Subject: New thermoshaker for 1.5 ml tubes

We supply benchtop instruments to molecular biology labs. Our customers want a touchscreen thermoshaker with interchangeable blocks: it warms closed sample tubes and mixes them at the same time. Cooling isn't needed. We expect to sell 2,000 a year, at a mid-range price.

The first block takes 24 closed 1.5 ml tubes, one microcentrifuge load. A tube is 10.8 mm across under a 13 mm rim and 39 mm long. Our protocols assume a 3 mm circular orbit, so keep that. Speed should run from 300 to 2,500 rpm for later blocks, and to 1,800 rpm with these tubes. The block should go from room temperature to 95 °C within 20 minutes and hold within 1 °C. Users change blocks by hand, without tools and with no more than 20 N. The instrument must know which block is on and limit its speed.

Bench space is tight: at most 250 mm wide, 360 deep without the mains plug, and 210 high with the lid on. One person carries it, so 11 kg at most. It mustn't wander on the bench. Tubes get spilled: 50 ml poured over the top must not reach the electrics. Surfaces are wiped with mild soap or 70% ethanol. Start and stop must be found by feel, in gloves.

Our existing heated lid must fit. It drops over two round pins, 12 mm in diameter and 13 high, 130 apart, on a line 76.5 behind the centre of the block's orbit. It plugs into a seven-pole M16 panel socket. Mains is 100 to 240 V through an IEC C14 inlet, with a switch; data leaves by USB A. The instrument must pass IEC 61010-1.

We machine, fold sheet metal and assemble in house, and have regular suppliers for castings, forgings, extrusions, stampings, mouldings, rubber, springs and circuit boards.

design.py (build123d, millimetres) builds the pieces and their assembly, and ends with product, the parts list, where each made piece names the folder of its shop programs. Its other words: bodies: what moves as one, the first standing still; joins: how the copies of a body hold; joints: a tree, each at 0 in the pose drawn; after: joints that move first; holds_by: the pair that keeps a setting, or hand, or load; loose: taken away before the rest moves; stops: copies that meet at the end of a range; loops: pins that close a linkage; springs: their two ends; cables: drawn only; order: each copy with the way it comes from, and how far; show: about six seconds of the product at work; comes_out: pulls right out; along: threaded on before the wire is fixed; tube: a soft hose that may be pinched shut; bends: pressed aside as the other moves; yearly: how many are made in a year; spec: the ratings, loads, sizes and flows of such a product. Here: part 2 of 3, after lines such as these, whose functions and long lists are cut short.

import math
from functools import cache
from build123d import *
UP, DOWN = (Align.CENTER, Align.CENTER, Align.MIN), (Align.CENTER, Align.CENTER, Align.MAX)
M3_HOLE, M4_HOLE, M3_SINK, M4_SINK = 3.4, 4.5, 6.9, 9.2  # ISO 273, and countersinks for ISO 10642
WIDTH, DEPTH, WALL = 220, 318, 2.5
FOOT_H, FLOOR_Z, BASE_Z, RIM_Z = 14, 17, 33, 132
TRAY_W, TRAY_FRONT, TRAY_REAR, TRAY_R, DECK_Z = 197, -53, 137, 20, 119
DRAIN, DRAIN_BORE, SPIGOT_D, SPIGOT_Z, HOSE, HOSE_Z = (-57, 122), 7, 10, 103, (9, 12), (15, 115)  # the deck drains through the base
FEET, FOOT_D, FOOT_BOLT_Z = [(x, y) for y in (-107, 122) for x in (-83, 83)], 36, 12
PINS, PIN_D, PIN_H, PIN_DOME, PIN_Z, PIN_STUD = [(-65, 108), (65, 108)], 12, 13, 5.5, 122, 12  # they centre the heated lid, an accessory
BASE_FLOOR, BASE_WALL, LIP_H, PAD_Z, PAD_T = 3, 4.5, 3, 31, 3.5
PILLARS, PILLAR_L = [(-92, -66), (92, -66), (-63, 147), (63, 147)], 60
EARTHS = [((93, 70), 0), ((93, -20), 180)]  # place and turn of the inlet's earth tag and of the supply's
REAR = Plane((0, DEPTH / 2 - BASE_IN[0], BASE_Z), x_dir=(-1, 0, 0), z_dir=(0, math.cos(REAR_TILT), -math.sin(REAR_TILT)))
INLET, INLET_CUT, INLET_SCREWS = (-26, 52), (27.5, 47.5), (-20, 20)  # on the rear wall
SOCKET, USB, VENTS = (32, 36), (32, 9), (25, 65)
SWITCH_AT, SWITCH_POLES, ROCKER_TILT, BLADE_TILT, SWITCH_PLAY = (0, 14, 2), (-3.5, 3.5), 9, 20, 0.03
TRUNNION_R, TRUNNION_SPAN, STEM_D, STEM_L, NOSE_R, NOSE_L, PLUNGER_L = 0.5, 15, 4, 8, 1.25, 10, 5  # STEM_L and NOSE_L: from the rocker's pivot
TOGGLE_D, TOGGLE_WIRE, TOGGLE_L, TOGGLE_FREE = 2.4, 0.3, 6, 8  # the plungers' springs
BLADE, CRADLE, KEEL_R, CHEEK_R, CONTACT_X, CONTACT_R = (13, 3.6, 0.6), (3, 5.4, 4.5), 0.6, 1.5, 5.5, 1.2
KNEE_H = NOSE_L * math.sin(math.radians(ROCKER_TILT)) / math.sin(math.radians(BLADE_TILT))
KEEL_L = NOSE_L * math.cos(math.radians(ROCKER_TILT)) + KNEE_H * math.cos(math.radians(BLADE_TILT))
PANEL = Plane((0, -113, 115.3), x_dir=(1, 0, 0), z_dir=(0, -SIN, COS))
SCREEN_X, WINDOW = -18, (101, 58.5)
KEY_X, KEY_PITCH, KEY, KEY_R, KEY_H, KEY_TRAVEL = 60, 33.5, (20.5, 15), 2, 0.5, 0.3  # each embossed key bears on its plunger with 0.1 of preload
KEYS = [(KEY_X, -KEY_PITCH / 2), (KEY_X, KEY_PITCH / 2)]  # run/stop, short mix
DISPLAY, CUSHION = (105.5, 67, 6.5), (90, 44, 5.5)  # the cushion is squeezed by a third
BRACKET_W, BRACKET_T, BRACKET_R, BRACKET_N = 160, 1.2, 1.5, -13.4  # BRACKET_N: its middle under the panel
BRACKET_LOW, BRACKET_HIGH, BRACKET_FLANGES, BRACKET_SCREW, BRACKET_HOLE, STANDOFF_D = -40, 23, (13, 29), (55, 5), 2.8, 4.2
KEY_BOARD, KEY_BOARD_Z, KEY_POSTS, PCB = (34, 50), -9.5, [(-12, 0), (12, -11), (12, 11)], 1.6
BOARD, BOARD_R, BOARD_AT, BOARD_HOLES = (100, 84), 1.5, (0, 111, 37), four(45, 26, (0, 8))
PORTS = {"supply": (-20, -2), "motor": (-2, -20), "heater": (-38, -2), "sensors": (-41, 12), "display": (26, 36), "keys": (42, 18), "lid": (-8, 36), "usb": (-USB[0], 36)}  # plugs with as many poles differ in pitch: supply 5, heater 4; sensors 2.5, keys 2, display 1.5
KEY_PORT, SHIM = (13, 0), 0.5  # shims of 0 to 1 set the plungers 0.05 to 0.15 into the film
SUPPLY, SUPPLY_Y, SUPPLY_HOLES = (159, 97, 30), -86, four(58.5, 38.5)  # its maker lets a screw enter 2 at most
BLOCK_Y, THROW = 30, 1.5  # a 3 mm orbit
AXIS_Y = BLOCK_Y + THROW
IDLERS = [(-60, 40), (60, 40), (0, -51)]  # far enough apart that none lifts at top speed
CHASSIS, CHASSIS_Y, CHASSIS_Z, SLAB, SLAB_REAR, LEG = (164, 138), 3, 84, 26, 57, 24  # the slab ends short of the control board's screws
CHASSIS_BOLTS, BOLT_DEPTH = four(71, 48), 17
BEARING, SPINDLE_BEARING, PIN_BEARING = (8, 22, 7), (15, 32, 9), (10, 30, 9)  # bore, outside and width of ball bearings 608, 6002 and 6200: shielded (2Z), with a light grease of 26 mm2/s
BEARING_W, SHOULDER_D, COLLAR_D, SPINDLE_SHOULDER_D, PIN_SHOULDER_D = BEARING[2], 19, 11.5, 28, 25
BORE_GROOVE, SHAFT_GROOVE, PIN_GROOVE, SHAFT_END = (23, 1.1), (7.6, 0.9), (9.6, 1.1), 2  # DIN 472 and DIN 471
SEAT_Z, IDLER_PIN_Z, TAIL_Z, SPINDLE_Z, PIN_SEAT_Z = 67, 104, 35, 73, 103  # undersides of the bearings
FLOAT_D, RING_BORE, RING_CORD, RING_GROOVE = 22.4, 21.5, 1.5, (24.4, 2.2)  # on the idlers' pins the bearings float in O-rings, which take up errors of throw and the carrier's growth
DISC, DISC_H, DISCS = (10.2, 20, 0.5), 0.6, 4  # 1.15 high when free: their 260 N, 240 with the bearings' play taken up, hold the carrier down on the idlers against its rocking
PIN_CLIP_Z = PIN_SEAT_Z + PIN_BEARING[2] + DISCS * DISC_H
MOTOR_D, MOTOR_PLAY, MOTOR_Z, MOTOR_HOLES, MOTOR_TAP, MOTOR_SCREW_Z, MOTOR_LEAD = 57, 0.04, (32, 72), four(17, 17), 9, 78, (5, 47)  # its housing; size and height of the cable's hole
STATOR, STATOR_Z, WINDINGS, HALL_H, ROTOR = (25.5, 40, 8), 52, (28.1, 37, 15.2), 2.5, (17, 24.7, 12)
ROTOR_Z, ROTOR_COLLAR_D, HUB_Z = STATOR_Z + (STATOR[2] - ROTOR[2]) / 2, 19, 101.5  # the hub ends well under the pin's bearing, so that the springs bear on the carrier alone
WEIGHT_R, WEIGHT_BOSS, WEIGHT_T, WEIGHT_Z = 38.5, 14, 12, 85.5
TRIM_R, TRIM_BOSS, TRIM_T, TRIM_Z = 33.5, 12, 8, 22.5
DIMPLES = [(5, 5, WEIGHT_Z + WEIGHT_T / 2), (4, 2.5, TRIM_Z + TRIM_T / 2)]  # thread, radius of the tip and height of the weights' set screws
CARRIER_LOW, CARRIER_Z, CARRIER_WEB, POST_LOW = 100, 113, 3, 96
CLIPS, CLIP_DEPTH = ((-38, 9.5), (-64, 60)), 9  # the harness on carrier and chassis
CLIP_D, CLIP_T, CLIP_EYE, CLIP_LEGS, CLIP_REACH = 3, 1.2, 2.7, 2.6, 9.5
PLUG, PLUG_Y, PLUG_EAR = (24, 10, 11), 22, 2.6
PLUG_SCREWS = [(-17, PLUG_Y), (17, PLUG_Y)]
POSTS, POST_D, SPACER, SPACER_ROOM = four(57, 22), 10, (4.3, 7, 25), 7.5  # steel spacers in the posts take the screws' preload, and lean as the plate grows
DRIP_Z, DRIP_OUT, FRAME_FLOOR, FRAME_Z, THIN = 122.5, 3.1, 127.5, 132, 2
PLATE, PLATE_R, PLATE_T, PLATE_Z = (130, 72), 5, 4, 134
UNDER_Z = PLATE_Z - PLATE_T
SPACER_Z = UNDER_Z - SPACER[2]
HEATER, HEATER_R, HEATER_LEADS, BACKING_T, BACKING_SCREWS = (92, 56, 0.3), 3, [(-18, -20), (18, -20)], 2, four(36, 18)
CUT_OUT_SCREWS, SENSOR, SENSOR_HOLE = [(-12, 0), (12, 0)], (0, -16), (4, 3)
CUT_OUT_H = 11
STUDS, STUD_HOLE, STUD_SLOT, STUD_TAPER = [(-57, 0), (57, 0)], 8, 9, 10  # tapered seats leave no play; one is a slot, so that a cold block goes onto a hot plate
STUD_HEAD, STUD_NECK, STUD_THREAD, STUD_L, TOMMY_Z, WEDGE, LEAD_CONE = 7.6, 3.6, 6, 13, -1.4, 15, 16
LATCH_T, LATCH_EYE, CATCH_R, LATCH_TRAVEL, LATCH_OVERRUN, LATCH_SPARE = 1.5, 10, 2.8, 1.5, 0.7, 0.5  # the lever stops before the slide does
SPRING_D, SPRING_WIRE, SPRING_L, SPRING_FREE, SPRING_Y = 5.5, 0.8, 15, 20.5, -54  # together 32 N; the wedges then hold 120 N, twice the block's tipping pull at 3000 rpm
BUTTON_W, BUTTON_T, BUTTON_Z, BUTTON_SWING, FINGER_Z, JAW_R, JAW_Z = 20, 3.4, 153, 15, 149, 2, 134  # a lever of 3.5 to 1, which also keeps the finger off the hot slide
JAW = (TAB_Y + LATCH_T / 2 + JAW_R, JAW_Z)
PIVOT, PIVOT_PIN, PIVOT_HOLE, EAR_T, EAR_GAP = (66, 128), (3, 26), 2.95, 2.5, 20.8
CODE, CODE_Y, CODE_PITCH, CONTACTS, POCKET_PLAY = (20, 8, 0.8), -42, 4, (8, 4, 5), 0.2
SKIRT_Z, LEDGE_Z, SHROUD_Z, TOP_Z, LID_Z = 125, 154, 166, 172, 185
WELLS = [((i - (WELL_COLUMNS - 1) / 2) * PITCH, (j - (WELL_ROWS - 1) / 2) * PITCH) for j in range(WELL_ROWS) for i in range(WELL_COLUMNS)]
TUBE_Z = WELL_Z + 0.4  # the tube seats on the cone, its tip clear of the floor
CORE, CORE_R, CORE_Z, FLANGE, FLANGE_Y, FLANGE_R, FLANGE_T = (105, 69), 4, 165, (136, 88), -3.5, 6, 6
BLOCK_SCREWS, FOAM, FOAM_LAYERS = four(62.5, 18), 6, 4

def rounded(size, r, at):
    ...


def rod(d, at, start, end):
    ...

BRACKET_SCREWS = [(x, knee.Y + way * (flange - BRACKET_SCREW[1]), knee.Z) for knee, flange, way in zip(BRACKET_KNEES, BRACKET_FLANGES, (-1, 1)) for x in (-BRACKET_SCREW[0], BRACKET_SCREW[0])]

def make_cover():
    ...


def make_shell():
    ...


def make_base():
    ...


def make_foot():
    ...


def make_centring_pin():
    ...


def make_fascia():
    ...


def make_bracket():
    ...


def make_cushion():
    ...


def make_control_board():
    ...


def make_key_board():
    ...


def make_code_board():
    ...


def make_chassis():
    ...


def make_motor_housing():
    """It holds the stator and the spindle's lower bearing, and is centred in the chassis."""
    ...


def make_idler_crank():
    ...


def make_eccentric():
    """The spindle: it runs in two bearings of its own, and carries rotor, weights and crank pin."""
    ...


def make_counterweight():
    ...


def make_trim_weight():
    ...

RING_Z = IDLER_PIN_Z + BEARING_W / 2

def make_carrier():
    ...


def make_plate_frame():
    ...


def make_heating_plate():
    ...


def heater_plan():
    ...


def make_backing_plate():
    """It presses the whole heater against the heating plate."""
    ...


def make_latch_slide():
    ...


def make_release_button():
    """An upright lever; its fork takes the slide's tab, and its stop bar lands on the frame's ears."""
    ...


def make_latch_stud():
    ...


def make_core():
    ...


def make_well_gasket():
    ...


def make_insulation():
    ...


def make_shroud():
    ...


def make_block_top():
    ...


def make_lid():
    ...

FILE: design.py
# Bought parts
def make_screw(head, d, length):
    with BuildPart() as screw:
        Cylinder(d / 2, length, align=DOWN)
        chamfer(screw.edges().group_by(Axis.Z)[0], 0.12 * d)
        if head == "hex":
            with BuildSketch():
                RegularPolygon(6.5, 6, major_radius=False)
            extrude(amount=5.3)
        elif head == "pan":
            Cylinder({2.2: 2.1, 3: 2.8, 4: 4}[d], 0.78 * d, align=UP)
            fillet(screw.edges().group_by(Axis.Z)[-1], 0.4 * d)
            with Locations((0, 0, 0.78 * d)):
                for turn in (0, 90):
                    Box(d, 0.2 * d, 0.4 * d, rotation=(0, 0, turn), align=DOWN, mode=Mode.SUBTRACT)
        else:
            if head == "cap":
                Cylinder({4: 3.5, 6: 5}[d], d, align=UP)
            elif head == "sunk":
                Cone(d / 2, 1.12 * d, 0.62 * d, align=DOWN)
            with BuildSketch(Plane.XY.offset(d if head == "cap" else 0)):
                RegularPolygon({"cap": 0.4, "sunk": 0.32, "set": 0.25}[head] * d, 6, major_radius=False)
            extrude(amount=-0.45 * d, mode=Mode.SUBTRACT)
    return screw.part


def make_ring(bore, outside, height, align=UP):
    with BuildPart() as ring:
        Cylinder(outside / 2, height, align=align)
        Hole(bore / 2)
    return ring.part


def make_nut(d, flats, height):
    with BuildPart() as nut:
        with BuildSketch():
            RegularPolygon(flats / 2, 6, major_radius=False)
            Circle(d / 2, mode=Mode.SUBTRACT)
        extrude(amount=height)
    return nut.part


def make_pillar():
    with BuildPart() as pillar:
        with BuildSketch():
            RegularPolygon(3.5, 6, major_radius=False)
        extrude(amount=PILLAR_L)
        Cylinder(2, PILLAR_L + 8, align=UP)
        Cylinder(2, 8, align=UP, mode=Mode.SUBTRACT)
    return pillar.part


def make_circlip(bore, outside, thickness, gap):
    with BuildPart() as clip:
        add(make_ring(bore, outside, thickness))
        Box(gap, outside, 5, align=(Align.CENTER, Align.MAX, Align.CENTER), mode=Mode.SUBTRACT)
    return clip.part


def make_stator():
    with BuildPart() as stator:
        add([make_ring(*STATOR), Pos(Z=(STATOR[2] - WINDINGS[2]) / 2 - HALL_H) * make_ring(*WINDINGS[:2], WINDINGS[2] + HALL_H)])
    return stator.part


def make_disc_spring():
    """As fitted, bearing down with its inner edge."""
    inner, outer, t = DISC[0] / 2, DISC[1] / 2, DISC[2]
    with BuildPart() as disc:
        with BuildSketch(Plane.XZ):
            Polygon((inner, 0), (outer, DISC_H - t), (outer, DISC_H), (inner, t), align=None)
        revolve(axis=Axis.Z)
    return disc.part


def make_platform_plug():
    """Plug and socket, latched together, on a mount with two ears."""
    with BuildPart() as plug:
        with BuildSketch():
            SlotOverall(2 * PLUG_SCREWS[1][0] + PLUG[1], PLUG[1])
            with Locations(*[(x, 0) for x, _ in PLUG_SCREWS]):
                Circle(M4_HOLE / 2, mode=Mode.SUBTRACT)
        extrude(amount=PLUG_EAR)
        Box(*PLUG, align=UP)
    return plug.part


def make_hose_tie():
    with BuildPart() as tie:
        add(make_ring(HOSE[1] - 0.4, HOSE[1] + 1.6, 2.5))
        with Locations((-HOSE[1] / 2 - 2, 0, 1.25)):
            Box(3.6, 5, 4.7)
    return tie.part


def supply_terminal(k):
    """Live, neutral, earth, minus twice, plus twice."""
    return SUPPLY[0] / 2 - 8.5, -40.75 + 9.5 * k, SUPPLY[2] - 10.5


def make_supply():
    length, width, height = SUPPLY
    with BuildPart() as supply:
        Box(length, width, 1.5, align=UP)
        with Locations((-8.5, 0)):
            Box(length - 17, width, height, align=UP)
        with Locations((length / 2 - 9.5, supply_terminal(3)[1])):
            Box(15, 68, height - 13, align=UP)
        with Locations(*[supply_terminal(k) for k in range(7)]):
            Cylinder(3.3, 2.5, align=DOWN)
        with Locations((-8.5, 0, height)):
            with GridLocations(12, 0, 11, 1):
                Box(5, 76, 2, mode=Mode.SUBTRACT)
        with Locations(*SUPPLY_HOLES):
            Cylinder(1.5, 3, align=UP, mode=Mode.SUBTRACT)
    return supply.part


INLET_TABS = {"earth": (0, -11.5), "live": (-7, -15.5), "neutral": (7, -15.5), "live in": (4, 10.5), "live out": (-4, 10.5), "neutral in": (4, 17.5), "neutral out": (-4, 17.5)}


def make_inlet():
    """IEC 60320 C14, with fuse drawer and the well of a two-pole switch."""
    contacts = [(Rot(Y=side * BLADE_TILT) * Pos(side * CONTACT_X, 0, -CONTACT_R)).position for side in (-1, 1)]
    floor = contacts[0].Z
    with BuildPart() as inlet:
        with BuildSketch():
            RectangleRounded(31, 51.5, 2)
            SlotOverall(50, 10)
        extrude(amount=3)
        extrude(rounded([s - 0.4 for s in INLET_CUT], 2.3, (0, 0, 0)), -24, dir=(0, 0, 1))
        with BuildSketch(Plane.XY.offset(3)):
            with Locations((0, -13.5)):
                Polygon((-12.3, -8.3), (12.3, -8.3), (12.3, 3.3), (7.3, 8.3), (-7.3, 8.3), (-12.3, 3.3), align=None)
        extrude(amount=-16.5, mode=Mode.SUBTRACT)
        with Locations(*[(*p, -14) for p in list(INLET_TABS.values())[:3]]):
            Box(2, 4, 15.5, align=UP)
        with Locations(*[(*p, -24) for p in INLET_TABS.values()]):
            Box(0.8, 4.8, 8, align=DOWN)
        with Locations((0, 14, 3)):
            Box(19.2, 13, 18, mode=Mode.SUBTRACT)
        with Locations(SWITCH_AT):
            Cylinder(TRUNNION_R + SWITCH_PLAY, TRUNNION_SPAN + 0.4, rotation=(90, 0, 0), mode=Mode.SUBTRACT)
        with Locations(*[Pos(SWITCH_AT) * Pos(0, y, -KEEL_L) for y in SWITCH_POLES]):
            with Locations((0, 0, floor)):
                Box(BLADE[0] + 2, CRADLE[1], KEEL_L, align=UP, mode=Mode.SUBTRACT)  # a chamber for each pole
                Box(*CRADLE, align=UP)  # the blade's forked cradle, on the incoming tab
            Box(CRADLE[0], BLADE[1] + 0.2, CRADLE[2], mode=Mode.SUBTRACT)
            Cylinder(KEEL_R + SWITCH_PLAY, CRADLE[1], rotation=(90, 0, 0), mode=Mode.SUBTRACT)
            with Locations(*contacts):
                Cylinder(CONTACT_R, BLADE[1], rotation=(90, 0, 0))  # the outgoing tab's contact, and the rest for off
        with Locations((0, 0.3, 3)):
            Box(24, 8, 1, mode=Mode.SUBTRACT)
        with Locations(*[(x, 0, 3) for x in INLET_SCREWS]):
            CounterSinkHole(1.7, 3.36, counter_sink_angle=90)
    return inlet.part


def make_rocker():
    with BuildPart() as rocker:
        with BuildSketch(Plane.XZ):
            Polygon((-8.8, 3.2), (-8.2, -3), (8.2, -3), (8.8, 3.2), (0, 1.8), align=None)
        extrude(amount=6.3, both=True)
        Cylinder(TRUNNION_R, TRUNNION_SPAN, rotation=(90, 0, 0))
        add([rod(STEM_D, (0, y), 0, -STEM_L) for y in SWITCH_POLES])
        add([rod(2 * (NOSE_R + SWITCH_PLAY), (0, y), PLUNGER_L + TOGGLE_L - NOSE_L, -STEM_L) for y in SWITCH_POLES], mode=Mode.SUBTRACT)
    return rocker.part


def make_rocker_plunger():
    with BuildPart() as plunger:
        Sphere(NOSE_R)
        Cylinder(NOSE_R, PLUNGER_L, align=UP)
    return plunger.part


def make_contact_blade():
    """It tips on its keel; the plunger's nose sits in a cup between its two cheeks."""
    with BuildPart() as blade:
        with BuildSketch(Plane.XZ):
            Rectangle(BLADE[0], BLADE[2], align=UP[1:])
            Rectangle(2 * CHEEK_R, KNEE_H, align=UP[1:])
            with Locations((0, KNEE_H)):
                Circle(CHEEK_R)
        extrude(amount=BLADE[1] / 2, both=True)
        Cylinder(KEEL_R, CRADLE[1] - 0.2, rotation=(90, 0, 0))
        with Locations((0, 0, KNEE_H - NOSE_R / 2)):
            Box(BLADE[0], 2 * NOSE_R + 0.1, KNEE_H, align=UP, mode=Mode.SUBTRACT)
        with Locations((0, 0, KNEE_H)):
            Sphere(NOSE_R + SWITCH_PLAY, mode=Mode.SUBTRACT)
    return blade.part


def make_lid_socket():
    with BuildPart() as socket:
        Cylinder(10, 2, align=UP)
        Cylinder(8, 14, align=DOWN)
        with Locations((0, 0, 2)):
            Hole(0.6, 8)
            with PolarLocations(3.8, 6):
                Hole(0.6, 8)
    return socket.part


def make_usb_socket():
    """USB A, lying on the control board with its mouth to the rear."""
    with BuildPart() as socket:
        Box(14.5, 14, 7, align=UP)
        with Locations((0, 7, 3.5)):
            Box(12.5, 24, 5.1, mode=Mode.SUBTRACT)
        with Locations((0, 0, 4.4)):
            Box(11, 10.5, 1.8)  # the contacts' tongue
    return socket.part


def make_display():
    with BuildPart() as display:
        Box(*DISPLAY, align=DOWN)
    return display.part


def make_switch():
    with BuildPart() as switch:
        Box(12, 12, 3.5, align=UP)
        with Locations((0, 0, 3.5)):
            Hole(3.5, 1.3)
    return switch.part


def make_heater():
    with BuildPart() as heater:
        extrude(heater_plan(), -HEATER[2], dir=(0, 0, 1))
    return heater.part


def make_cut_out():
    with BuildPart() as cut_out:
        with BuildSketch():
            SlotOverall(32, 9)
            Circle(8.5)
            with Locations(*CUT_OUT_SCREWS):
                Circle(1.7, mode=Mode.SUBTRACT)
        extrude(amount=-0.7)
        Cylinder(7.5, CUT_OUT_H, align=DOWN)
        with Locations((0, 0, -CUT_OUT_H)):
            Box(6.3, 28, 0.8, align=DOWN)
    return cut_out.part


def make_contacts():
    with BuildPart() as contacts:
        Box(*CONTACTS, align=UP)
        with Locations((-CODE_PITCH / 2, 0), (CODE_PITCH / 2, 0)):
            Cylinder(0.6, PLATE_Z + CODE[2] - FRAME_FLOOR, align=UP)
    return contacts.part


def make_harness_clip():
    """A nylon band round the harness; its two legs lie under the screw."""
    r, bend, end, leg = (CLIP_D + CLIP_T) / 2, 1 + CLIP_T / 2, CLIP_REACH + 5, CLIP_LEGS - CLIP_T / 2
    fall = math.degrees(math.asin((CLIP_EYE - leg - bend) / (r + bend)))
    knee = (r + bend) * math.cos(math.radians(fall))
    with BuildPart() as clip:
        with BuildLine(Plane.XZ) as band:
            Line((end, CLIP_T / 2), (0, CLIP_T / 2))
            CenterArc((0, CLIP_EYE), r, -90, -270 - fall)
            CenterArc((knee, leg + bend), bend, 180 - fall, 90 + fall)
            Line((knee, leg), (end, leg))
        with BuildSketch(Plane((end, 0, CLIP_T / 2), x_dir=(0, 1, 0), z_dir=(-1, 0, 0))):
            Rectangle(10, CLIP_T)
        sweep(path=band.line)
        with Locations((CLIP_REACH, 0)):
            Cylinder(2.2, 10, mode=Mode.SUBTRACT)
        fillet(clip.edges().filter_by(Axis.Z).group_by(Axis.X)[-1], 4)
    return clip.part


def make_earth_tag():
    with BuildPart() as tag:
        add(make_ring(4.3, 8, 0.75))
        with Locations((0, 5.5)):
            Box(3.3, 5, 0.75, align=UP)
        with Locations(Location((0, 12, 1.65), (90, 0, 0))):
            Cylinder(1.65, 10)
    return tag.part


def make_tube():
    """A closed 1.5 ml tube: 10.8 under a rim of 13, 39 from rim to tip."""
    with BuildPart() as tube:
        with BuildSketch(Plane.XZ) as section:
            Polygon((0, 0), (2.4, 0), (5.4, 18), (5.4, 37.8), (6.5, 37.8), (6.5, 39), (4.5, 39), (4.5, 18), (1.7, 1.2), (0, 1.2), align=None)
            fillet(section.vertices().group_by(Axis.Y)[0].sort_by(Axis.X)[-1], 2.7)
        revolve(axis=Axis.Z)
        with BuildSketch(Plane.XY.offset(39)):
            Circle(6.3)
            SlotCenterPoint((-2, 0), (-4.5, 0), 7)  # thumb tab
            Rectangle(9, 4, align=(Align.MIN, Align.CENTER))  # hinge
        extrude(amount=1)
    return tube.part


def at(point, z, flip=False):
    return Location((point[0], point[1], z), (180 * flip, 0, 0))


def copies(name, count, start=1):
    return [f"{name}-{k}" for k in range(start, start + count)]


AXIS, BLOCK = Pos(0, AXIS_Y), Pos(0, BLOCK_Y)
ON_INLET, ON_SOCKET, ON_KEYS = REAR.location * Pos(INLET), REAR.location * Pos(SOCKET), PANEL.location * Pos(KEY_X, 0, KEY_BOARD_Z)
ON_SWITCH = ON_INLET * Pos(SWITCH_AT)
ON_ROCKER = ON_SWITCH * Rot(Y=-ROCKER_TILT)
NOSES, KEELS = [ON_ROCKER * Pos(0, y, -NOSE_L) for y in SWITCH_POLES], [ON_SWITCH * Pos(0, y, -KEEL_L) * Rot(Y=BLADE_TILT) for y in SWITCH_POLES]
BEARINGS = [AXIS * at(p, SEAT_Z + k * BEARING_W) for k in (0, 1) for p in IDLERS] + [AXIS * Pos(Z=TAIL_Z)] + [BLOCK * at(p, IDLER_PIN_Z) for p in IDLERS]
SPRING_Z, TAGS = UNDER_Z - LATCH_T / 2, [Location((*p, PAD_Z), turn) for p, turn in EARTHS]
ON_CLIPS, ON_PIVOT = (BLOCK * Location((*CLIPS[0], CARRIER_Z), 90), AXIS * at(CLIPS[1], CHASSIS_Z)), BLOCK * Location((0, *PIVOT), (0, 90, 0))
BACKING_Z = UNDER_Z - HEATER[2] - BACKING_T

if __name__ == "__main__":
    foot, foot_bolt, pin, idler, stud, foam, tube = make_foot(), make_screw("hex", 8, 16), make_centring_pin(), make_idler_crank(), make_latch_stud(), make_insulation(), make_tube()
    inner_ring, outer_ring = make_ring(BEARING[0], 12.5, BEARING_W), make_ring(12.6, *BEARING[1:])
    bore_clip, shaft_clip = make_circlip(18.5, BORE_GROOVE[0], 1, 5.1), make_circlip(SHAFT_GROOVE[0], 10.6, 0.8, 1.8)
    m3x6, m4x8 = make_screw("pan", 3, 6), make_screw("pan", 4, 8)
    assembly = Compound(children=[
        Location() * make_base(),  # Base-1
        Location() * make_shell(),  # Shell-1
        Location() * make_cover(),  # Cover-1
        *[at(p, 0) * foot for p in FEET],  # Foot
        *[at(p, FOOT_BOLT_Z, True) * foot_bolt for p in FEET],  # Foot bolt
        *[at(p, BASE_Z) * make_pillar() for p in PILLARS],  # Pillar
        *[at(p, BASE_Z + PILLAR_L, True) * make_ring(4, 5, 8, DOWN) for p in PILLARS],  # Cover insert
        *[at(p, BASE_Z - PAD_T, True) * make_screw("pan", 4, 10) for p in PILLARS],  # Case screw
        *[at(p, PIN_Z) * pin for p in PINS],  # Centring pin
        *[at(p, DECK_Z - WALL, True) * make_ring(5.3, 10, 1) for p in PINS],  # Pin washer
        *[at(p, DECK_Z - WALL - 1, True) * make_nut(5, 8, 4.7) for p in PINS],  # Pin nut
        at(DRAIN, HOSE_Z[0]) * make_ring(*HOSE, HOSE_Z[1] - HOSE_Z[0]),  # Drain hose-1
        at(DRAIN, SPIGOT_Z + 3) * make_hose_tie(),  # Hose tie-1
        PANEL.location * make_fascia(),  # Fascia-1
        PANEL.location * Pos(SCREEN_X, -1.4, -WALL) * make_display(),  # Touchscreen-1
        PANEL.location * Pos(SCREEN_X, -6, BRACKET_N + BRACKET_T / 2) * make_cushion(),  # Cushion-1
        Location() * make_bracket(),  # Display bracket-1
        *[at(p, p[2] - BRACKET_T / 2, True) * make_screw("pan", 2.2, 6.5) for p in BRACKET_SCREWS],  # Bracket screw
        *[ON_KEYS * at(p, -SHIM - 4) * make_ring(3, STANDOFF_D, 4) for p in KEY_POSTS],  # Standoff
        *[ON_KEYS * at(p, -SHIM) * make_ring(3.02, 6, SHIM) for p in KEY_POSTS],  # Key shim
        ON_KEYS * make_key_board(),  # Key board-1
        *[ON_KEYS * at(p, PCB) * m3x6 for p in KEY_POSTS],  # Key board screw
        *[PANEL.location * at(k, KEY_BOARD_Z + PCB) * make_switch() for k in KEYS],  # Key switch
        *[PANEL.location * at(k, KEY_BOARD_Z + PCB + 2.7) * rod(6.8, (0, 0), 0, 5.8) for k in KEYS],  # Key plunger
        ON_INLET * make_inlet(),  # Mains inlet-1
        ON_ROCKER * make_rocker(),  # Mains rocker-1
        *[place * Pos(Z=PLUNGER_L) * make_ring(TOGGLE_D - 2 * TOGGLE_WIRE, TOGGLE_D, TOGGLE_L) for place in NOSES],  # Rocker spring
        *[place * make_rocker_plunger() for place in NOSES],  # Rocker plunger
        *[place * make_contact_blade() for place in KEELS],  # Contact blade
        *[ON_INLET * Pos(x, 0, 3) * make_screw("sunk", 3, 10) for x in INLET_SCREWS],  # Inlet screw
        *[ON_INLET * at((x, 0), -WALL, True) * make_nut(3, 5.5, 4) for x in INLET_SCREWS],  # Inlet nut
        ON_SOCKET * make_lid_socket(),  # Lid socket-1
        ON_SOCKET * at((0, 0), -WALL, True) * make_nut(16, 19, 3),  # Socket nut-1
        at((0, SUPPLY_Y), PAD_Z) * make_supply(),  # Power supply-1
        *[at((x, y + SUPPLY_Y), PAD_Z - PAD_T, True) * make_ring(3.2, 7, 0.5) for x, y in SUPPLY_HOLES],  # Supply washer
        *[at((x, y + SUPPLY_Y), PAD_Z - PAD_T - 0.5, True) * m3x6 for x, y in SUPPLY_HOLES],  # Supply screw
        *[place * make_earth_tag() for place in TAGS],  # Earth tag
        *[place * Pos(Z=0.75) * make_ring(4.3, 8, 0.5) for place in TAGS],  # Earth lock washer
        *[place * Pos(Z=1.25) * make_screw("pan", 4, 6) for place in TAGS],  # Earth screw
        Pos(BOARD_AT) * make_control_board(),  # Control board-1
        Pos(BOARD_AT) * at(PORTS["usb"], PCB) * make_usb_socket(),  # USB socket-1
        *[Pos(BOARD_AT) * at(p, PCB) * m3x6 for p in BOARD_HOLES],  # Board screw
        AXIS * make_chassis(),  # Chassis-1
        *[AXIS * at(p, PAD_Z - PAD_T, True) * make_screw("cap", 6, 16) for p in CHASSIS_BOLTS],  # Chassis screw
        AXIS * make_motor_housing(),  # Motor housing-1
        AXIS * Pos(Z=STATOR_Z) * make_stator(),  # Motor stator-1
        AXIS * Pos(Z=ROTOR_Z) * make_ring(*ROTOR),  # Motor rotor-1
        *[AXIS * at(p, MOTOR_SCREW_Z) * make_screw("cap", 4, 12) for p in MOTOR_HOLES],  # Motor screw
        AXIS * make_eccentric(),  # Eccentric-1
        AXIS * Pos(Z=WEIGHT_Z) * make_counterweight(),  # Counterweight-1
        AXIS * Location((0, -DIMPLES[0][1] - 8, DIMPLES[0][2]), (90, 0, 0)) * make_screw("set", 5, 8),  # Set screw-1
        AXIS * Location((0, 0, TRIM_Z), 180) * make_trim_weight(),  # Trim weight-1
        AXIS * Location((0, -DIMPLES[1][1] - 8, DIMPLES[1][2]), (90, 0, 0)) * make_screw("set", 4, 8),  # Trim screw-1
        AXIS * Pos(Z=SPINDLE_Z) * make_ring(SPINDLE_BEARING[0], 20.4, SPINDLE_BEARING[2]),  # Spindle inner ring-1
        AXIS * Pos(Z=SPINDLE_Z) * make_ring(20.5, *SPINDLE_BEARING[1:]),  # Spindle outer ring-1
        BLOCK * Pos(Z=PIN_SEAT_Z) * make_ring(PIN_BEARING[0], 16.4, PIN_BEARING[2]),  # Pin inner ring-1
        BLOCK * Pos(Z=PIN_SEAT_Z) * make_ring(16.5, *PIN_BEARING[1:]),  # Pin outer ring-1
        *[BLOCK * at((0, 0), PIN_CLIP_Z - (DISCS - k - k % 2) * DISC_H, k % 2) * make_disc_spring() for k in range(DISCS)],  # Disc spring
        BLOCK * Pos(Z=PIN_CLIP_Z) * make_circlip(PIN_GROOVE[0], 13.2, 1, 2.4),  # Pin circlip-1
        *[AXIS * at(p, 0) * idler for p in IDLERS],  # Idler crank
        *[place * inner_ring for place in BEARINGS],  # Inner ring
        *[place * outer_ring for place in BEARINGS],  # Outer ring
        *[place * Pos(Z=BEARING_W) * bore_clip for place in BEARINGS[3:6]],  # Bore circlip
        *[place * shaft_clip for place in [b * Pos(Z=-0.8) for b in BEARINGS[:3]] + [b * Pos(Z=BEARING_W) for b in BEARINGS[7:]]],  # Shaft circlip
        *[BLOCK * at(p, RING_Z) * Solid.make_torus((RING_BORE + RING_CORD) / 2, RING_CORD / 2) for p in IDLERS],  # Float ring
        BLOCK * make_carrier(),  # Carrier-1
        *[place * Pos(-CLIP_REACH, 0) * make_harness_clip() for place in ON_CLIPS],  # Harness clip
        *[place * Pos(Z=CLIP_LEGS) * m4x8 for place in ON_CLIPS],  # Clip screw
        BLOCK * at((0, PLUG_Y), CARRIER_Z) * make_platform_plug(),  # Platform plug-1
        *[BLOCK * at(p, CARRIER_Z + PLUG_EAR) * m4x8 for p in PLUG_SCREWS],  # Plug screw
        BLOCK * make_plate_frame(),  # Plate frame-1
        *[BLOCK * at(p, SPACER_Z) * make_ring(*SPACER) for p in POSTS],  # Spacer
        BLOCK * at((0, CODE_Y), FRAME_FLOOR - CODE[2]) * make_contacts(),  # Code contacts-1
        BLOCK * make_latch_slide(),  # Latch slide-1
        BLOCK * make_release_button(),  # Release button-1
        ON_PIVOT * Pos(Z=-PIVOT_PIN[1] / 2) * rod(PIVOT_PIN[0], (0, 0), 0, PIVOT_PIN[1]),  # Button pin-1
        *[BLOCK * Location((x, SPRING_Y, SPRING_Z), (-90, 0, 0)) * make_ring(SPRING_D - 2 * SPRING_WIRE, SPRING_D, SPRING_L) for x, _ in STUDS],  # Latch spring
        BLOCK * Pos(Z=PLATE_Z) * make_heating_plate(),  # Heating plate-1
        *[BLOCK * at(p, PLATE_Z - 0.12) * make_screw("sunk", 4, 40) for p in POSTS],  # Plate screw
        BLOCK * Pos(Z=UNDER_Z) * make_heater(),  # Heater-1
        BLOCK * Pos(Z=BACKING_Z) * make_backing_plate(),  # Backing plate-1
        *[BLOCK * at(p, BACKING_Z, True) * m3x6 for p in BACKING_SCREWS],  # Backing screw
        BLOCK * at(SENSOR, UNDER_Z) * rod(SENSOR_HOLE[0] - 0.1, (0, 0), 0, SENSOR_HOLE[1]),  # Sensor-1
        BLOCK * Pos(Z=UNDER_Z) * make_cut_out(),  # Cut-out-1
        *[BLOCK * at(p, UNDER_Z - 0.7, True) * make_screw("pan", 3, 4) for p in CUT_OUT_SCREWS],  # Cut-out screw
        BLOCK * make_core(),  # Core-1
        *[BLOCK * at(p, PLATE_Z) * stud for p in STUDS],  # Latch stud
        BLOCK * at((0, CODE_Y), PLATE_Z + CODE[2], True) * make_code_board(),  # Code board-1
        *[BLOCK * Pos(Z=PLATE_Z + FLANGE_T + k * FOAM) * foam for k in range(FOAM_LAYERS)],  # Insulation
        BLOCK * make_shroud(),  # Shroud-1
        BLOCK * Pos(Z=CORE_Z) * make_well_gasket(),  # Well gasket-1
        BLOCK * make_block_top(),  # Block top-1
        *[BLOCK * at(p, SHROUD_Z, True) * make_ring(3, 4, 4, DOWN) for p in BLOCK_SCREWS],  # Top insert
        *[BLOCK * at(p, PLATE_Z + 0.09, True) * make_screw("sunk", 3, 35) for p in BLOCK_SCREWS],  # Block screw
        *[BLOCK * at(p, TUBE_Z) * tube for p in WELLS],  # Tube
        BLOCK * make_lid(),  # Lid-1
    ])


def made(name, material, finish, **more):
    return {name: {"folder": name.lower().replace(" ", "_"), "material": material, "finish": finish, **more}}


def unit(name, material, finish, grams, **more):
    return {"bought": name, "material": material, "finish": finish, "grams": grams, **more}


def thread(d, pitch, point, start, end, male=False):
    return {"male": male, "d": d, "pitch": pitch, "from": [*point, start], "to": [*point, end]}


def spot(place, *local):
    return [round(c, 3) for c in (place * Pos(*local)).position]


def way(place, *local):
    return [round(c, 5) for c in (place * Pos(*local)).position - place.position]


def put(names, source=(0, 0, 1), travel=40, **more):
    return {"put": [names] if isinstance(names, str) else names, "from": list(source), "travel": travel, **more}


def group(name, first, *steps):
    return {"group": name, "steps": [{"put": [first]}, *steps]}


def rings(count, start):
    return copies("Inner ring", count, start) + copies("Outer ring", count, start)


def act(name, joint, grip, point, by, curve):
    return {"act": name, "joint": joint, "from": curve[0][0], "to": curve[-1][0], "grip": grip, "at": point, "hold": "Base-1", "by": by, "curve": curve, "source": "worked"}


def wire(colour, d, fixed, moving=()):
    """A lead through points of the case, then of the carrier."""
    points = [Vector(p) for p in (*fixed, *moving)]
    headings = [(after - before).normalized() for before, after in zip(points[:1] + points, points[1:] + points[-1:])]
    return {"d": d, "finish": colour + " plastic", "through": [["case" if k < len(fixed) else "carrier", list(p), list(h)] for k, (p, h) in enumerate(zip(points, headings))]}


def tab(name, beyond=0):
    return spot(ON_INLET, *INLET_TABS[name], -32 - beyond)


def tag(k, beyond=0):
    return spot(TAGS[k], 0, 17 + beyond, 1.65 + beyond / 4)


def terminal(k, beyond=0):
    return spot(Pos(beyond, SUPPLY_Y, PAD_Z + beyond / 2), *supply_terminal(k))


def port(name, shift=0, above=0):
    return spot(Pos(BOARD_AT) * Pos(PORTS[name]), shift, 0, PCB + above)


def pole(side, k, beyond=0):
    """One of the platform plug's six, at the harness' end (-1) or the platform's."""
    return side * (PLUG[0] / 2 + beyond), PLUG_Y + 3 * (k // 2 - 1), CARRIER_Z + PLUG[2] - 1.5 - 2.5 * (k % 2)


def harness(colour, d, name, shift, u, w, k):
    """From the board through the chassis' clip, a slack loop and the carrier's clip to the platform plug."""
    x, z = u - CLIP_REACH, w + CLIP_EYE
    fixed = [port(name, shift), port(name, shift, 30), *[spot(ON_CLIPS[1], *p) for p in ((x + 4, 17, z), (x, 6, z), (x, -6, z), (x - 5, -42, z + 8))]]
    moving = [spot(ON_CLIPS[0], *p) for p in ((x, 22, z - 7), (x, 6, z), (x, -6, z))]
    return wire(colour, d, fixed, moving + [spot(BLOCK, *pole(-1, k, beyond)) for beyond in (9, 0)])


def on_platform(colour, d, k, *points):
    return wire(colour, d, [], [spot(BLOCK, *p) for p in (pole(1, k), pole(1, k, 4 + k), *points)])


ABOVE, BELOW, OUT_OF_PANEL, INTO_PANEL = [0, 0, 1], [0, 0, -1], way(PANEL.location, 0, 0, 1), way(PANEL.location, 0, 0, -1)
OUTSIDE, INSIDE, ROCKER_AXIS = way(ON_INLET, 0, 0, 1), way(ON_INLET, 0, 0, -1), way(ON_INLET, 0, 1, 0)
CUT_OUT_Z = UNDER_Z - CUT_OUT_H - 0.4
MOTOR = "frameless brushless motor 24 V 30 W, wound for 3000 rpm, 0.095 N m at 1.7 A, stack 40 x 8, bore 17, with Hall sensors"
INLET_UNIT = ("IEC appliance inlet with two-pole rocker switch and fuse, C14, 10 A, screwed, 3 N; "
              f"springs: wire {TOGGLE_WIRE}, outer diameter {TOGGLE_D}, free length {TOGGLE_FREE} mm, 9 coils, 0.96 N/mm")
KEY_UNIT, KEY_NAMES = "surface-mount tactile switch, 12 square and 8.5 high, 2.6 N", ["run", "short"]

product = {
    "name": "Touchscreen thermoshaker",
    "yearly": 2000,
    "pieces": {
        **made("Base", "aluminium A380", "#8d8f92 paint"),
        **made("Shell", "PC-ABS V0", "white plastic"),
        **made("Cover", "PC-ABS V0", "white plastic"),
        **made("Foot", "rubber NBR", "black rubber"),
        **made("Centring pin", "stainless steel 303", "stainless steel", threads=[thread(5, 0.8, (0, 0), -2, -PIN_STUD, True)]),
        **made("Fascia", "PET", "#1f5663 plastic", flexible=True),
        **made("Cushion", "foam", "black foam"),
        **made("Display bracket", "galvanised steel DX51D", "zinc steel"),
        **made("Key board", "FR4", "green plastic"),
        **made("Control board", "FR4", "green plastic"),
        **made("Chassis", "cast iron", "dark grey paint"),
        **made("Motor housing", "aluminium 6061-T6", "aluminium"),
        **made("Eccentric", "steel C45", "blackened steel"),
        **made("Counterweight", "mild steel S235", "zinc steel"),
        **made("Trim weight", "mild steel S235", "zinc steel"),
        **made("Idler crank", "steel C45", "blackened steel"),
        **made("Carrier", "aluminium A380", "aluminium"),
        **made("Plate frame", "PBT-GF30 V0", "black plastic"),
        **made("Latch slide", "stainless steel 304", "stainless steel"),
        **made("Release button", "PBT-GF30 V0", "#d6d2cb plastic"),
        **made("Latch spring", "stainless steel 304", "stainless steel"),

        **made("Heating plate", "aluminium 6061-T6", "anodised aluminium"),
        **made("Backing plate", "aluminium 5052-H32", "aluminium"),
        **made("Core", "aluminium 6061-T6", "anodised aluminium", threads=[thread(4, 0.7, p, PLATE_Z, PLATE_Z + FLANGE_T) for p in STUDS]),
        **made("Latch stud", "stainless steel 303", "stainless steel", threads=[thread(4, 0.7, (0, 0), 1.5, STUD_THREAD, True)]),
        **made("Code board", "FR4", "green plastic"),
        **made("Insulation", "foam", "grey foam"),  # silicone foam for 200 C
        **made("Well gasket", "foam", "grey foam"),  # of the same foam, adhesive on both faces
        **made("Shroud", "PC", "white plastic"),
        **made("Block top", "PBT-GF30 V0", "#d6d2cb plastic"),
        **made("Lid", "PC", "clear", flexible=True),  # its thin walls spring over the beads
        **{name: {"bought": size} for name, size in {
            "Foot bolt": "ISO4017 M8x16", "Cover insert": "INSERT M4x8", "Case screw": "ISO7045 M4x10", "Pin washer": "ISO7089 M5", "Pin nut": "ISO4032 M5",
            "Bracket screw": "TAPPING 2.2x6.5", "Standoff": "STANDOFF M3x4", "Key board screw": "ISO7045 M3x6", "Inlet screw": "ISO10642 M3x10", "Inlet nut": "ISO10511 M3",
            "Supply washer": "DIN137 M3", "Supply screw": "ISO7045 M3x6", "Earth screw": "ISO7045 M4x6", "Board screw": "ISO7045 M3x6", "Chassis screw": "ISO4762 M6x16", "Motor screw": "ISO4762 M4x12",
            "Set screw": "ISO4026 M5x8", "Trim screw": "ISO4026 M4x8", "Inner ring": "BEARING 608", "Outer ring": "BEARING 608", "Clip screw": "ISO7045 M4x8",
            "Spindle inner ring": "BEARING 6002", "Spindle outer ring": "BEARING 6002", "Pin inner ring": "BEARING 6200", "Pin outer ring": "BEARING 6200", "Float ring": "ORING 21.5x1.5",
            "Plug screw": "ISO7045 M4x8", "Button pin": "ISO2338 3x26", "Backing screw": "ISO7045 M3x6", "Cut-out screw": "ISO7045 M3x4", "Top insert": "INSERT M3x4"}.items()},
        **{name: {"bought": size, "material": "stainless steel 304", "finish": "stainless steel"} for name, size in (("Plate screw", "ISO10642 M4x40"), ("Block screw", "ISO10642 M3x35"))},
        "Key shim": unit("shim ring 3 x 6 x 0.5, steel, DIN 988", "steel strip, cold rolled", "steel", 0.08),
        "Pillar": unit("male-female hexagon standoff M4 x 60 + 8, 7 across flats, brass", "brass", "brass", 21,
                       threads=[thread(4, 0.7, (0, 0), PILLAR_L, PILLAR_L + 8, True), thread(4, 0.7, (0, 0), 0, 8)]),
        "Touchscreen": unit("4.3 inch colour TFT display with touch glass, LED backlight and serial port, 5 V 1.2 W", "glass", "#16364f plastic", 70),
        "Key switch": unit(KEY_UNIT, "pa6", "black plastic", 0.85),
        "Key plunger": unit(KEY_UNIT, "pom", "grey plastic", 0.3),
        "Mains inlet": unit(INLET_UNIT, "pa6", "black plastic", 28),
        "Mains rocker": unit(INLET_UNIT, "pc", "red plastic", 1.5),
        "Rocker spring": unit(INLET_UNIT, "spring steel", "steel", 0.04),
        "Rocker plunger": unit(INLET_UNIT, "PBT-GF30 V0", "white plastic", 0.04),
        "Contact blade": unit(INLET_UNIT, "brass", "silver", 0.6),
        "Lid socket": unit("circular panel socket M16, 7 contacts, 5 A", "brass", "nickel", 12, threads=[thread(16, 1, (0, 0), 0, -14, True)]),
        "Socket nut": unit("panel nut M16 x 1", "brass", "nickel", 3, threads=[thread(16, 1, (0, 0), 0, 3)]),
        "USB socket": unit("USB A socket, right-angled, for through-hole soldering, 14.5 x 14 x 7", "brass", "nickel", 2.5),
        # Heater 100 W, running motor 12 W, screen and board 3 W; a heated lid is pulsed in the heater's pauses.
        "Power supply": unit("enclosed power supply 24 V 150 W, 6.5 A, 159 x 97 x 30", "aluminium", "aluminium", 480, threads=[thread(3, 0.5, p, 0, 2) for p in SUPPLY_HOLES]),
        "Earth tag": unit("uninsulated M4 ring tag for 1.5 mm2 wire", "copper, tinned", "tin", 0.6),
        "Earth lock washer": unit("toothed lock washer DIN 6797 A, M4", "spring steel", "zinc steel", 0.1),
        "Motor stator": unit(MOTOR, "laminated silicon steel", "steel", 61),
        "Motor rotor": unit(MOTOR, "steel ring with neodymium magnets", "nickel", 22.4),
        "Disc spring": unit("disc spring DIN 2093 C, 20 x 10.2 x 0.5, 254 N", "spring steel", "blackened spring steel", 0.91, flexible=True),
        "Pin circlip": unit("shaft circlip DIN 471 10 x 1, groove 9.6 x 1.1", "spring steel", "blackened spring steel", 0.43, flexible=True),
        "Bore circlip": unit("bore circlip DIN 472 22 x 1, groove 23 x 1.1", "spring steel", "blackened spring steel", 1, flexible=True),
        "Shaft circlip": unit("shaft circlip DIN 471 8 x 0.8, groove 7.6 x 0.9", "spring steel", "blackened spring steel", 0.24, flexible=True),
        "Harness clip": unit("nylon P-clip 3 mm, 10 wide, M4, black", "pa6", "black plastic", 0.5, flexible=True),
        "Platform plug": unit("latching plug and socket connector, 6 poles at 3 mm, 5 A, on a screw mount", "PPS", "black plastic", 4),
        "Spacer": unit("round spacer M4 x 25, bore 4.3, outside 7, knurled, stainless", "stainless steel 303", "stainless steel", 4.7),
        "Drain hose": unit("silicone hose 9 x 12, 100 long", "silicone", "white rubber", 5.7),
        "Hose tie": unit("cable tie 2.5 x 100, nylon, 80 N", "pa66", "white plastic", 0.3, flexible=True),
        "Code contacts": unit("spring contact block, 2 pins at 4 mm, stroke 2 mm", "PPS", "black plastic", 0.4),
        "Heater": unit("polyimide foil heater 24 V 100 W, self-adhesive", "polyimide", "#c77a1e plastic", 3),
        "Sensor": unit("Pt100 temperature sensor, class A", "ceramic", "white plastic", 0.2),
        "Cut-out": unit("bimetal disc thermal cut-out, 130 C, opens when hot, 10 A", "phenolic", "black plastic", 6),
        "Tube": unit("microtube 1.5 ml with snap cap", "PP", "clear", 1, prop=True),
    },
    "bodies": {
        "case": ["Base-1"],
        "crank": ["Eccentric-1", "Motor rotor-1", "Counterweight-1", "Set screw-1", "Trim weight-1", "Trim screw-1", "Inner ring-7", "Spindle inner ring-1", "Pin inner ring-1",
                  *copies("Disc spring", DISCS), "Pin circlip-1"],
        **{f"idler {k}": [f"Idler crank-{k}", *[f"Inner ring-{k + n}" for n in (0, 3, 7)], f"Shaft circlip-{k}", f"Shaft circlip-{k + 3}"] for k in (1, 2, 3)},
        "carrier": ["Carrier-1", "Pin outer ring-1", *copies("Outer ring", 3, 8), *copies("Float ring", 3), "Harness clip-1", "Clip screw-1", "Platform plug-1", *copies("Plug screw", 2),
                    "Plate frame-1", *copies("Spacer", 4), "Button pin-1", "Code contacts-1", *copies("Latch spring", 2), "Heating plate-1", *copies("Plate screw", 4),
                    "Heater-1", "Backing plate-1", *copies("Backing screw", 4), "Sensor-1", "Cut-out-1", *copies("Cut-out screw", 2)],
        "latch": ["Latch slide-1"], "button": ["Release button-1"],
        "block": ["Core-1", *copies("Latch stud", 2), "Code board-1", *copies("Insulation", FOAM_LAYERS), "Shroud-1", "Well gasket-1", "Block top-1", *copies("Top insert", 4), *copies("Block screw", 4),
                  *copies("Tube", 23, 2)],
        "tube": ["Tube-1"], "lid": ["Lid-1"], "rocker": ["Mains rocker-1", *copies("Rocker spring", 2)], "run plunger": ["Key plunger-1"], "short plunger": ["Key plunger-2"],
        **{f"{body} {k}": [f"{name}-{k}"] for body, name in (("plunger", "Rocker plunger"), ("blade", "Contact blade")) for k in (1, 2)},
    },
    "joins": [
        # The screws of supply, drive, platform and block, the latch studs and the pins' nuts are thread-locked
        # The block screws get 0.15 N m only, which the shroud's hot bosses bear for good.
        *[[f"Foot-{k}", f"Foot bolt-{k}", "overmould"] for k in range(1, 5)],
        *[[c, "Cover-1", "press"] for c in copies("Cover insert", 4)], *[[c, "Block top-1", "press"] for c in copies("Top insert", 4)],  # knurled and melted in
        *[[c, "Display bracket-1", "press"] for c in copies("Standoff", 3)],  # self-clinching
        *[[c, "Key board-1", "solder"] for c in copies("Key switch", 2)], ["USB socket-1", "Control board-1", "solder"],
        *[[c, "Chassis-1", "press"] for c in [*copies("Outer ring", 6), "Spindle outer ring-1"]], ["Outer ring-7", "Motor housing-1", "press"], ["Pin outer ring-1", "Carrier-1", "press"],
        *[[c, "Eccentric-1", "glue"] for c in ("Inner ring-7", "Spindle inner ring-1", "Motor rotor-1")], ["Motor stator-1", "Motor housing-1", "glue"],  # retaining compound
        *[[f"Inner ring-{k + n}", f"Idler crank-{k}", "glue"] for k in (1, 2, 3) for n in (0, 3, 7)],
        *[[f"Outer ring-{k + 7}", f"Float ring-{k}", "press"] for k in (1, 2, 3)], *[[c, "Plate frame-1", "press"] for c in [*copies("Spacer", 4), "Button pin-1"]],
        ["Drain hose-1", "Cover-1", "press"], ["Hose tie-1", "Drain hose-1", "clamp"], ["Well gasket-1", "Core-1", "glue"],
        ["Fascia-1", "Cover-1", "glue"], ["Touchscreen-1", "Cover-1", "glue"], ["Cushion-1", "Display bracket-1", "glue"], ["Heater-1", "Heating plate-1", "glue"],  # adhesive film
        ["Sensor-1", "Heating plate-1", "glue"], ["Code contacts-1", "Plate frame-1", "glue"], ["Code board-1", "Core-1", "glue"],  # epoxy for 150 C
        *[[c, "Core-1", "rests"] for c in copies("Tube", 23, 2)],
    ],
    "joints": [
        {"name": "orbit", "type": "hinge", "on": "case", "moves": "crank", "at": spot(AXIS, 0, 0, SPINDLE_Z), "axis": ABOVE},
        {"name": "crank pin", "type": "hinge", "on": "crank", "moves": "carrier", "at": spot(BLOCK, 0, 0, PIN_SEAT_Z + PIN_BEARING[2] / 2), "axis": ABOVE},
        *[{"name": f"idler {k + 1}", "type": "hinge", "on": "case", "moves": f"idler {k + 1}", "at": spot(BEARINGS[k], 0, 0, BEARING_W), "axis": ABOVE} for k in range(3)],
        {"name": "release", "type": "hinge", "on": "carrier", "moves": "button", "at": spot(ON_PIVOT, 0, 0, 0), "axis": [1, 0, 0], "range": [0, BUTTON_SWING]},
        # Slide and studs carry PFPE grease. With the block off, the slide runs on by its overrun, to the front ends of its slots
        {"name": "latch", "type": "slide", "on": "carrier", "moves": "latch", "at": spot(BLOCK, 0, 0, SPRING_Z), "axis": [0, -1, 0], "range": [0, LATCH_TRAVEL]},
        # The block also clicks on without the button: under about 15 N the studs' cones push the slide aside
        {"name": "block", "type": "slide", "on": "carrier", "moves": "block", "at": spot(BLOCK, 0, 0, PLATE_Z), "axis": ABOVE, "range": [0, 30], "comes_out": True, "after": {"latch": LATCH_TRAVEL},
         "holds_by": ["Latch slide-1", "Latch stud-1"]},
        {"name": "lid", "type": "slide", "on": "block", "moves": "lid", "at": spot(BLOCK, 0, 0, LEDGE_Z), "axis": ABOVE, "range": [0, 70], "loose": True},  # it snaps over four beads
        {"name": "tube", "type": "slide", "on": "block", "moves": "tube", "at": spot(BLOCK, *WELLS[0], CORE_Z), "axis": ABOVE, "range": [0, 38], "loose": True, "after": {"lid": 70}},
        {"name": "power", "type": "hinge", "on": "case", "moves": "rocker", "at": spot(ON_SWITCH, 0, 0, 0), "axis": ROCKER_AXIS, "range": [0, 2 * ROCKER_TILT], "holds_by": ["Rocker plunger-1", "Contact blade-1"]},
        *[{"name": f"plunger {k}", "type": "slide", "on": "rocker", "moves": f"plunger {k}", "at": spot(p, 0, 0, PLUNGER_L - 1), "axis": way(p, 0, 0, 1), "range": [0, NOSE_L + KNEE_H - KEEL_L]}
          for k, p in enumerate(NOSES, 1)],
        *[{"name": f"blade {k}", "type": "hinge", "on": f"plunger {k}", "moves": f"blade {k}", "at": spot(p, 0, 0, 0), "axis": ROCKER_AXIS, "range": [-2 * (ROCKER_TILT + BLADE_TILT), 0]}
          for k, p in enumerate(NOSES, 1)],
        *[{"name": f"{name} key", "type": "slide", "on": "case", "moves": f"{name} plunger", "at": spot(PANEL.location, *k, 0), "axis": INTO_PANEL, "range": [0, KEY_TRAVEL]} for name, k in zip(KEY_NAMES, KEYS)],
    ],
    "loops": [{"between": [f"idler {k}", "carrier"], "at": spot(BEARINGS[6 + k], 0, 0, BEARING_W / 2), "axis": ABOVE} for k in (1, 2, 3)]
             + [{"between": ["latch", "button"], "type": "slot", "at": spot(BLOCK, 0, *JAW), "axis": [1, 0, 0], "along": ABOVE}]
             + [{"between": [f"blade {k}", "case"], "at": spot(p, 0, 0, 0), "axis": ROCKER_AXIS} for k, p in enumerate(KEELS, 1)],
    "stops": [{"joint": "latch", "at": 0, "between": ["Latch slide-1", "Latch stud-1"]}, {"joint": "release", "at": BUTTON_SWING, "between": ["Release button-1", "Plate frame-1"]},
              {"joint": "block", "at": 0, "between": ["Core-1", "Heating plate-1"]}, {"joint": "lid", "at": 0, "between": ["Lid-1", "Shroud-1"]},
              *[{"joint": "power", "at": end, "between": ["Contact blade-1", "Mains inlet-1"]} for end in (0, 2 * ROCKER_TILT)]],
    "bends": [["Lid-1", "Shroud-1"], *[["Fascia-1", c] for c in copies("Key plunger", 2)]],
    "springs": [{"copy": f"Latch spring-{k + 1}", "from": ["carrier", spot(BLOCK, x, SPRING_Y, SPRING_Z)], "to": ["latch", spot(BLOCK, x, SPRING_Y + SPRING_L, SPRING_Z)]} for k, (x, _) in enumerate(STUDS)]
               + [{"copy": f"Rocker spring-{k}", "from": ["rocker", spot(p, 0, 0, PLUNGER_L + TOGGLE_L)], "to": [f"plunger {k}", spot(p, 0, 0, PLUNGER_L)]} for k, p in enumerate(NOSES, 1)],
    "cables": [
        # Mains leads are double-insulated and end in insulated receptacles; the inlet's drawer holds a T3.15 A fuse, 5 x 20, in the live core.
        *[wire(colour, 2.8, [tab(pole), tab(pole, out), tab(pole + " in", out), tab(pole + " in")]) for pole, colour, out in (("live", "brown", 8), ("neutral", "blue", 12))],
        *[wire(colour, 2.8, [tab(pole + " out"), tab(pole + " out", 8 + 4 * k), (80, 112 - 4 * k, 96), (100, 70, 76 + 3 * k), (102, -45, 68 + 3 * k), (102, -75, 66 + 3 * k), terminal(k, 16), terminal(k)])
          for k, (pole, colour) in enumerate((("live", "brown"), ("neutral", "blue")))],
        wire("#9acd32", 2.2, [tab("earth"), tab("earth", 12), (80, 114, 60), tag(0, 15), tag(0)]),
        wire("#9acd32", 2.2, [tag(1), tag(1, 10), (102, -60, 46), (102, -80, 54), terminal(2, 16), terminal(2)]),
        *[wire(colour, 2.2, [terminal(k), terminal(k, 13), (85.5, -55, z), (86, 95, z), (70, 112, z + 4), (0, 110 - shift, z + 6), port("supply", shift, 20), port("supply", shift)]) for colour, k, z, shift in (("red", 5, 56, -2.5), ("black", 4, 60, 2.5))],
        # Motor, lid socket and screen each have one sheathed cable, of 8, 7 and 4 cores.
        wire("grey", 4, [port("motor"), port("motor", 0, 14), *[spot(AXIS, 0, y, MOTOR_LEAD[1]) for y in (MOTOR_D / 2 + 12, MOTOR_D / 2, WINDINGS[1] / 2)]]),
        wire("grey", 5, [port("lid"), port("lid", 0, 14), spot(ON_SOCKET, 0, 0, -26), spot(ON_SOCKET, 0, 0, -14)]),
        wire("grey", 3, [port("display"), port("display", 0, 14), (0, 132, 60), (-62, 135, 66), (-87, 112, 70), (-86, -30, 78), (-85, -66, 82), spot(PANEL.location, -85, -15, -16), spot(PANEL.location, -80, -15, -7), spot(PANEL.location, SCREEN_X - DISPLAY[0] / 2, -15, -6)]),
        *[wire("grey", 0.9, [port("keys", 2 * k), port("keys", 2 * k, 22), (70, 120, 72 + k), (87, 100, 88 + k), (85, -30, 90 + k), (84, -66, 90 + k),
                             spot(ON_KEYS, 25, k, -8), spot(ON_KEYS, 22, k, 2), spot(ON_KEYS * Pos(KEY_PORT), 0, k, PCB)]) for k in (-1.5, -0.5, 0.5, 1.5)],
        # The harness is of fine-stranded FEP wire, 3.2 across, which its clips grip. The platform's own leads unplug from it.
        harness("red", 1.4, "heater", 2, 0.7, 0.6, 0), harness("black", 1.4, "heater", -2, -0.7, 0.6, 1),
        *[harness(colour, 0.9, "sensors", 2.5 * k - 3.75, u, w, k + 2) for k, (colour, u, w) in enumerate((("white", -1.05, -0.45), ("white", -0.45, -1.05), ("yellow", 0.45, -1.05), ("yellow", 1.05, -0.45)))],
        on_platform("red", 1.4, 0, (14, 13, 121), (3.15, 12, CUT_OUT_Z)),  # +24 V, through the cut-out
        wire("red", 1.4, [], [spot(BLOCK, *p) for p in ((0, -14, CUT_OUT_Z), (-8, -19, 120), (-17, -20, 124), (*HEATER_LEADS[0], UNDER_Z - HEATER[2]))]),
        on_platform("black", 1.4, 1, (22, 0, 119), (19, -19, 123), (*HEATER_LEADS[1], UNDER_Z - HEATER[2])),
        *[on_platform("white", 0.9, k, (24 + s, 0, 122), (s + 5, s - 17, 123), (SENSOR[0] + s, SENSOR[1], UNDER_Z)) for k, s in ((2, -1), (3, 1))],
        *[on_platform("yellow", 0.9, k, (27 + s, 0, 120), (14, s - 24, 120), (s, -25.5, 126), (s, -29.5, FRAME_FLOOR + 1.5), (s * CODE_PITCH / 2, CODE_Y + 2, FRAME_FLOOR + 1.5)) for k, s in ((4, -1), (5, 1))],
    ],
    "order": [
        {"put": ["Base-1"]},
        *[group(f"foot {k}", f"Foot bolt-{k}", put(f"Foot-{k}", BELOW)) for k in range(1, 5)], *[put(f"@foot {k}", BELOW) for k in range(1, 5)],
        put("Power supply-1"), put(copies("Supply washer", 4), BELOW), put(copies("Supply screw", 4), BELOW),
        group("board", "Control board-1", put("USB socket-1")), put("@board"), put(copies("Board screw", 4)), *[put(copies(name, 2)) for name in ("Earth tag", "Earth lock washer", "Earth screw")],
        group("drive", "Chassis-1", put(rings(3, 1)), put(rings(3, 4)), put(copies("Bore circlip", 3)), put(["Spindle inner ring-1", "Spindle outer ring-1"], BELOW, 60),
              group("motor", "Motor housing-1", put(rings(1, 7), ABOVE, 50), put(["Motor stator-1", "Motor rotor-1"]), put("Eccentric-1", ABOVE, 70)),
              put("@motor", BELOW, 100), put(copies("Motor screw", 4)), put("Trim weight-1", BELOW), put("Trim screw-1", (0, -1, 0), 70),
              put("Counterweight-1"), put("Set screw-1", (0, -1, 0), 70), put(copies("Idler crank", 3)), put(copies("Shaft circlip", 3), BELOW), put("Harness clip-2"), put("Clip screw-2"),
              group("carrier", "Carrier-1", put(["Pin inner ring-1", "Pin outer ring-1"]), put(copies("Float ring", 3), BELOW), put(rings(3, 8), BELOW),
                    put("Harness clip-1"), put("Clip screw-1"), put("Platform plug-1"), put(copies("Plug screw", 2))),
              put("@carrier"), put(copies("Shaft circlip", 3, 4)), *[put(c) for c in copies("Disc spring", DISCS)], put("Pin circlip-1")),
        put("@drive", ABOVE, 60), put(copies("Chassis screw", 4), BELOW),
        group("shell", "Shell-1", put(["Mains inlet-1", "Mains rocker-1", *copies("Rocker spring", 2), *copies("Rocker plunger", 2), *copies("Contact blade", 2)], OUTSIDE),
              put(copies("Inlet screw", 2), OUTSIDE), put(copies("Inlet nut", 2), INSIDE),
              put("Lid socket-1", OUTSIDE), put("Socket nut-1", INSIDE)),
        put("@shell", ABOVE, 100),
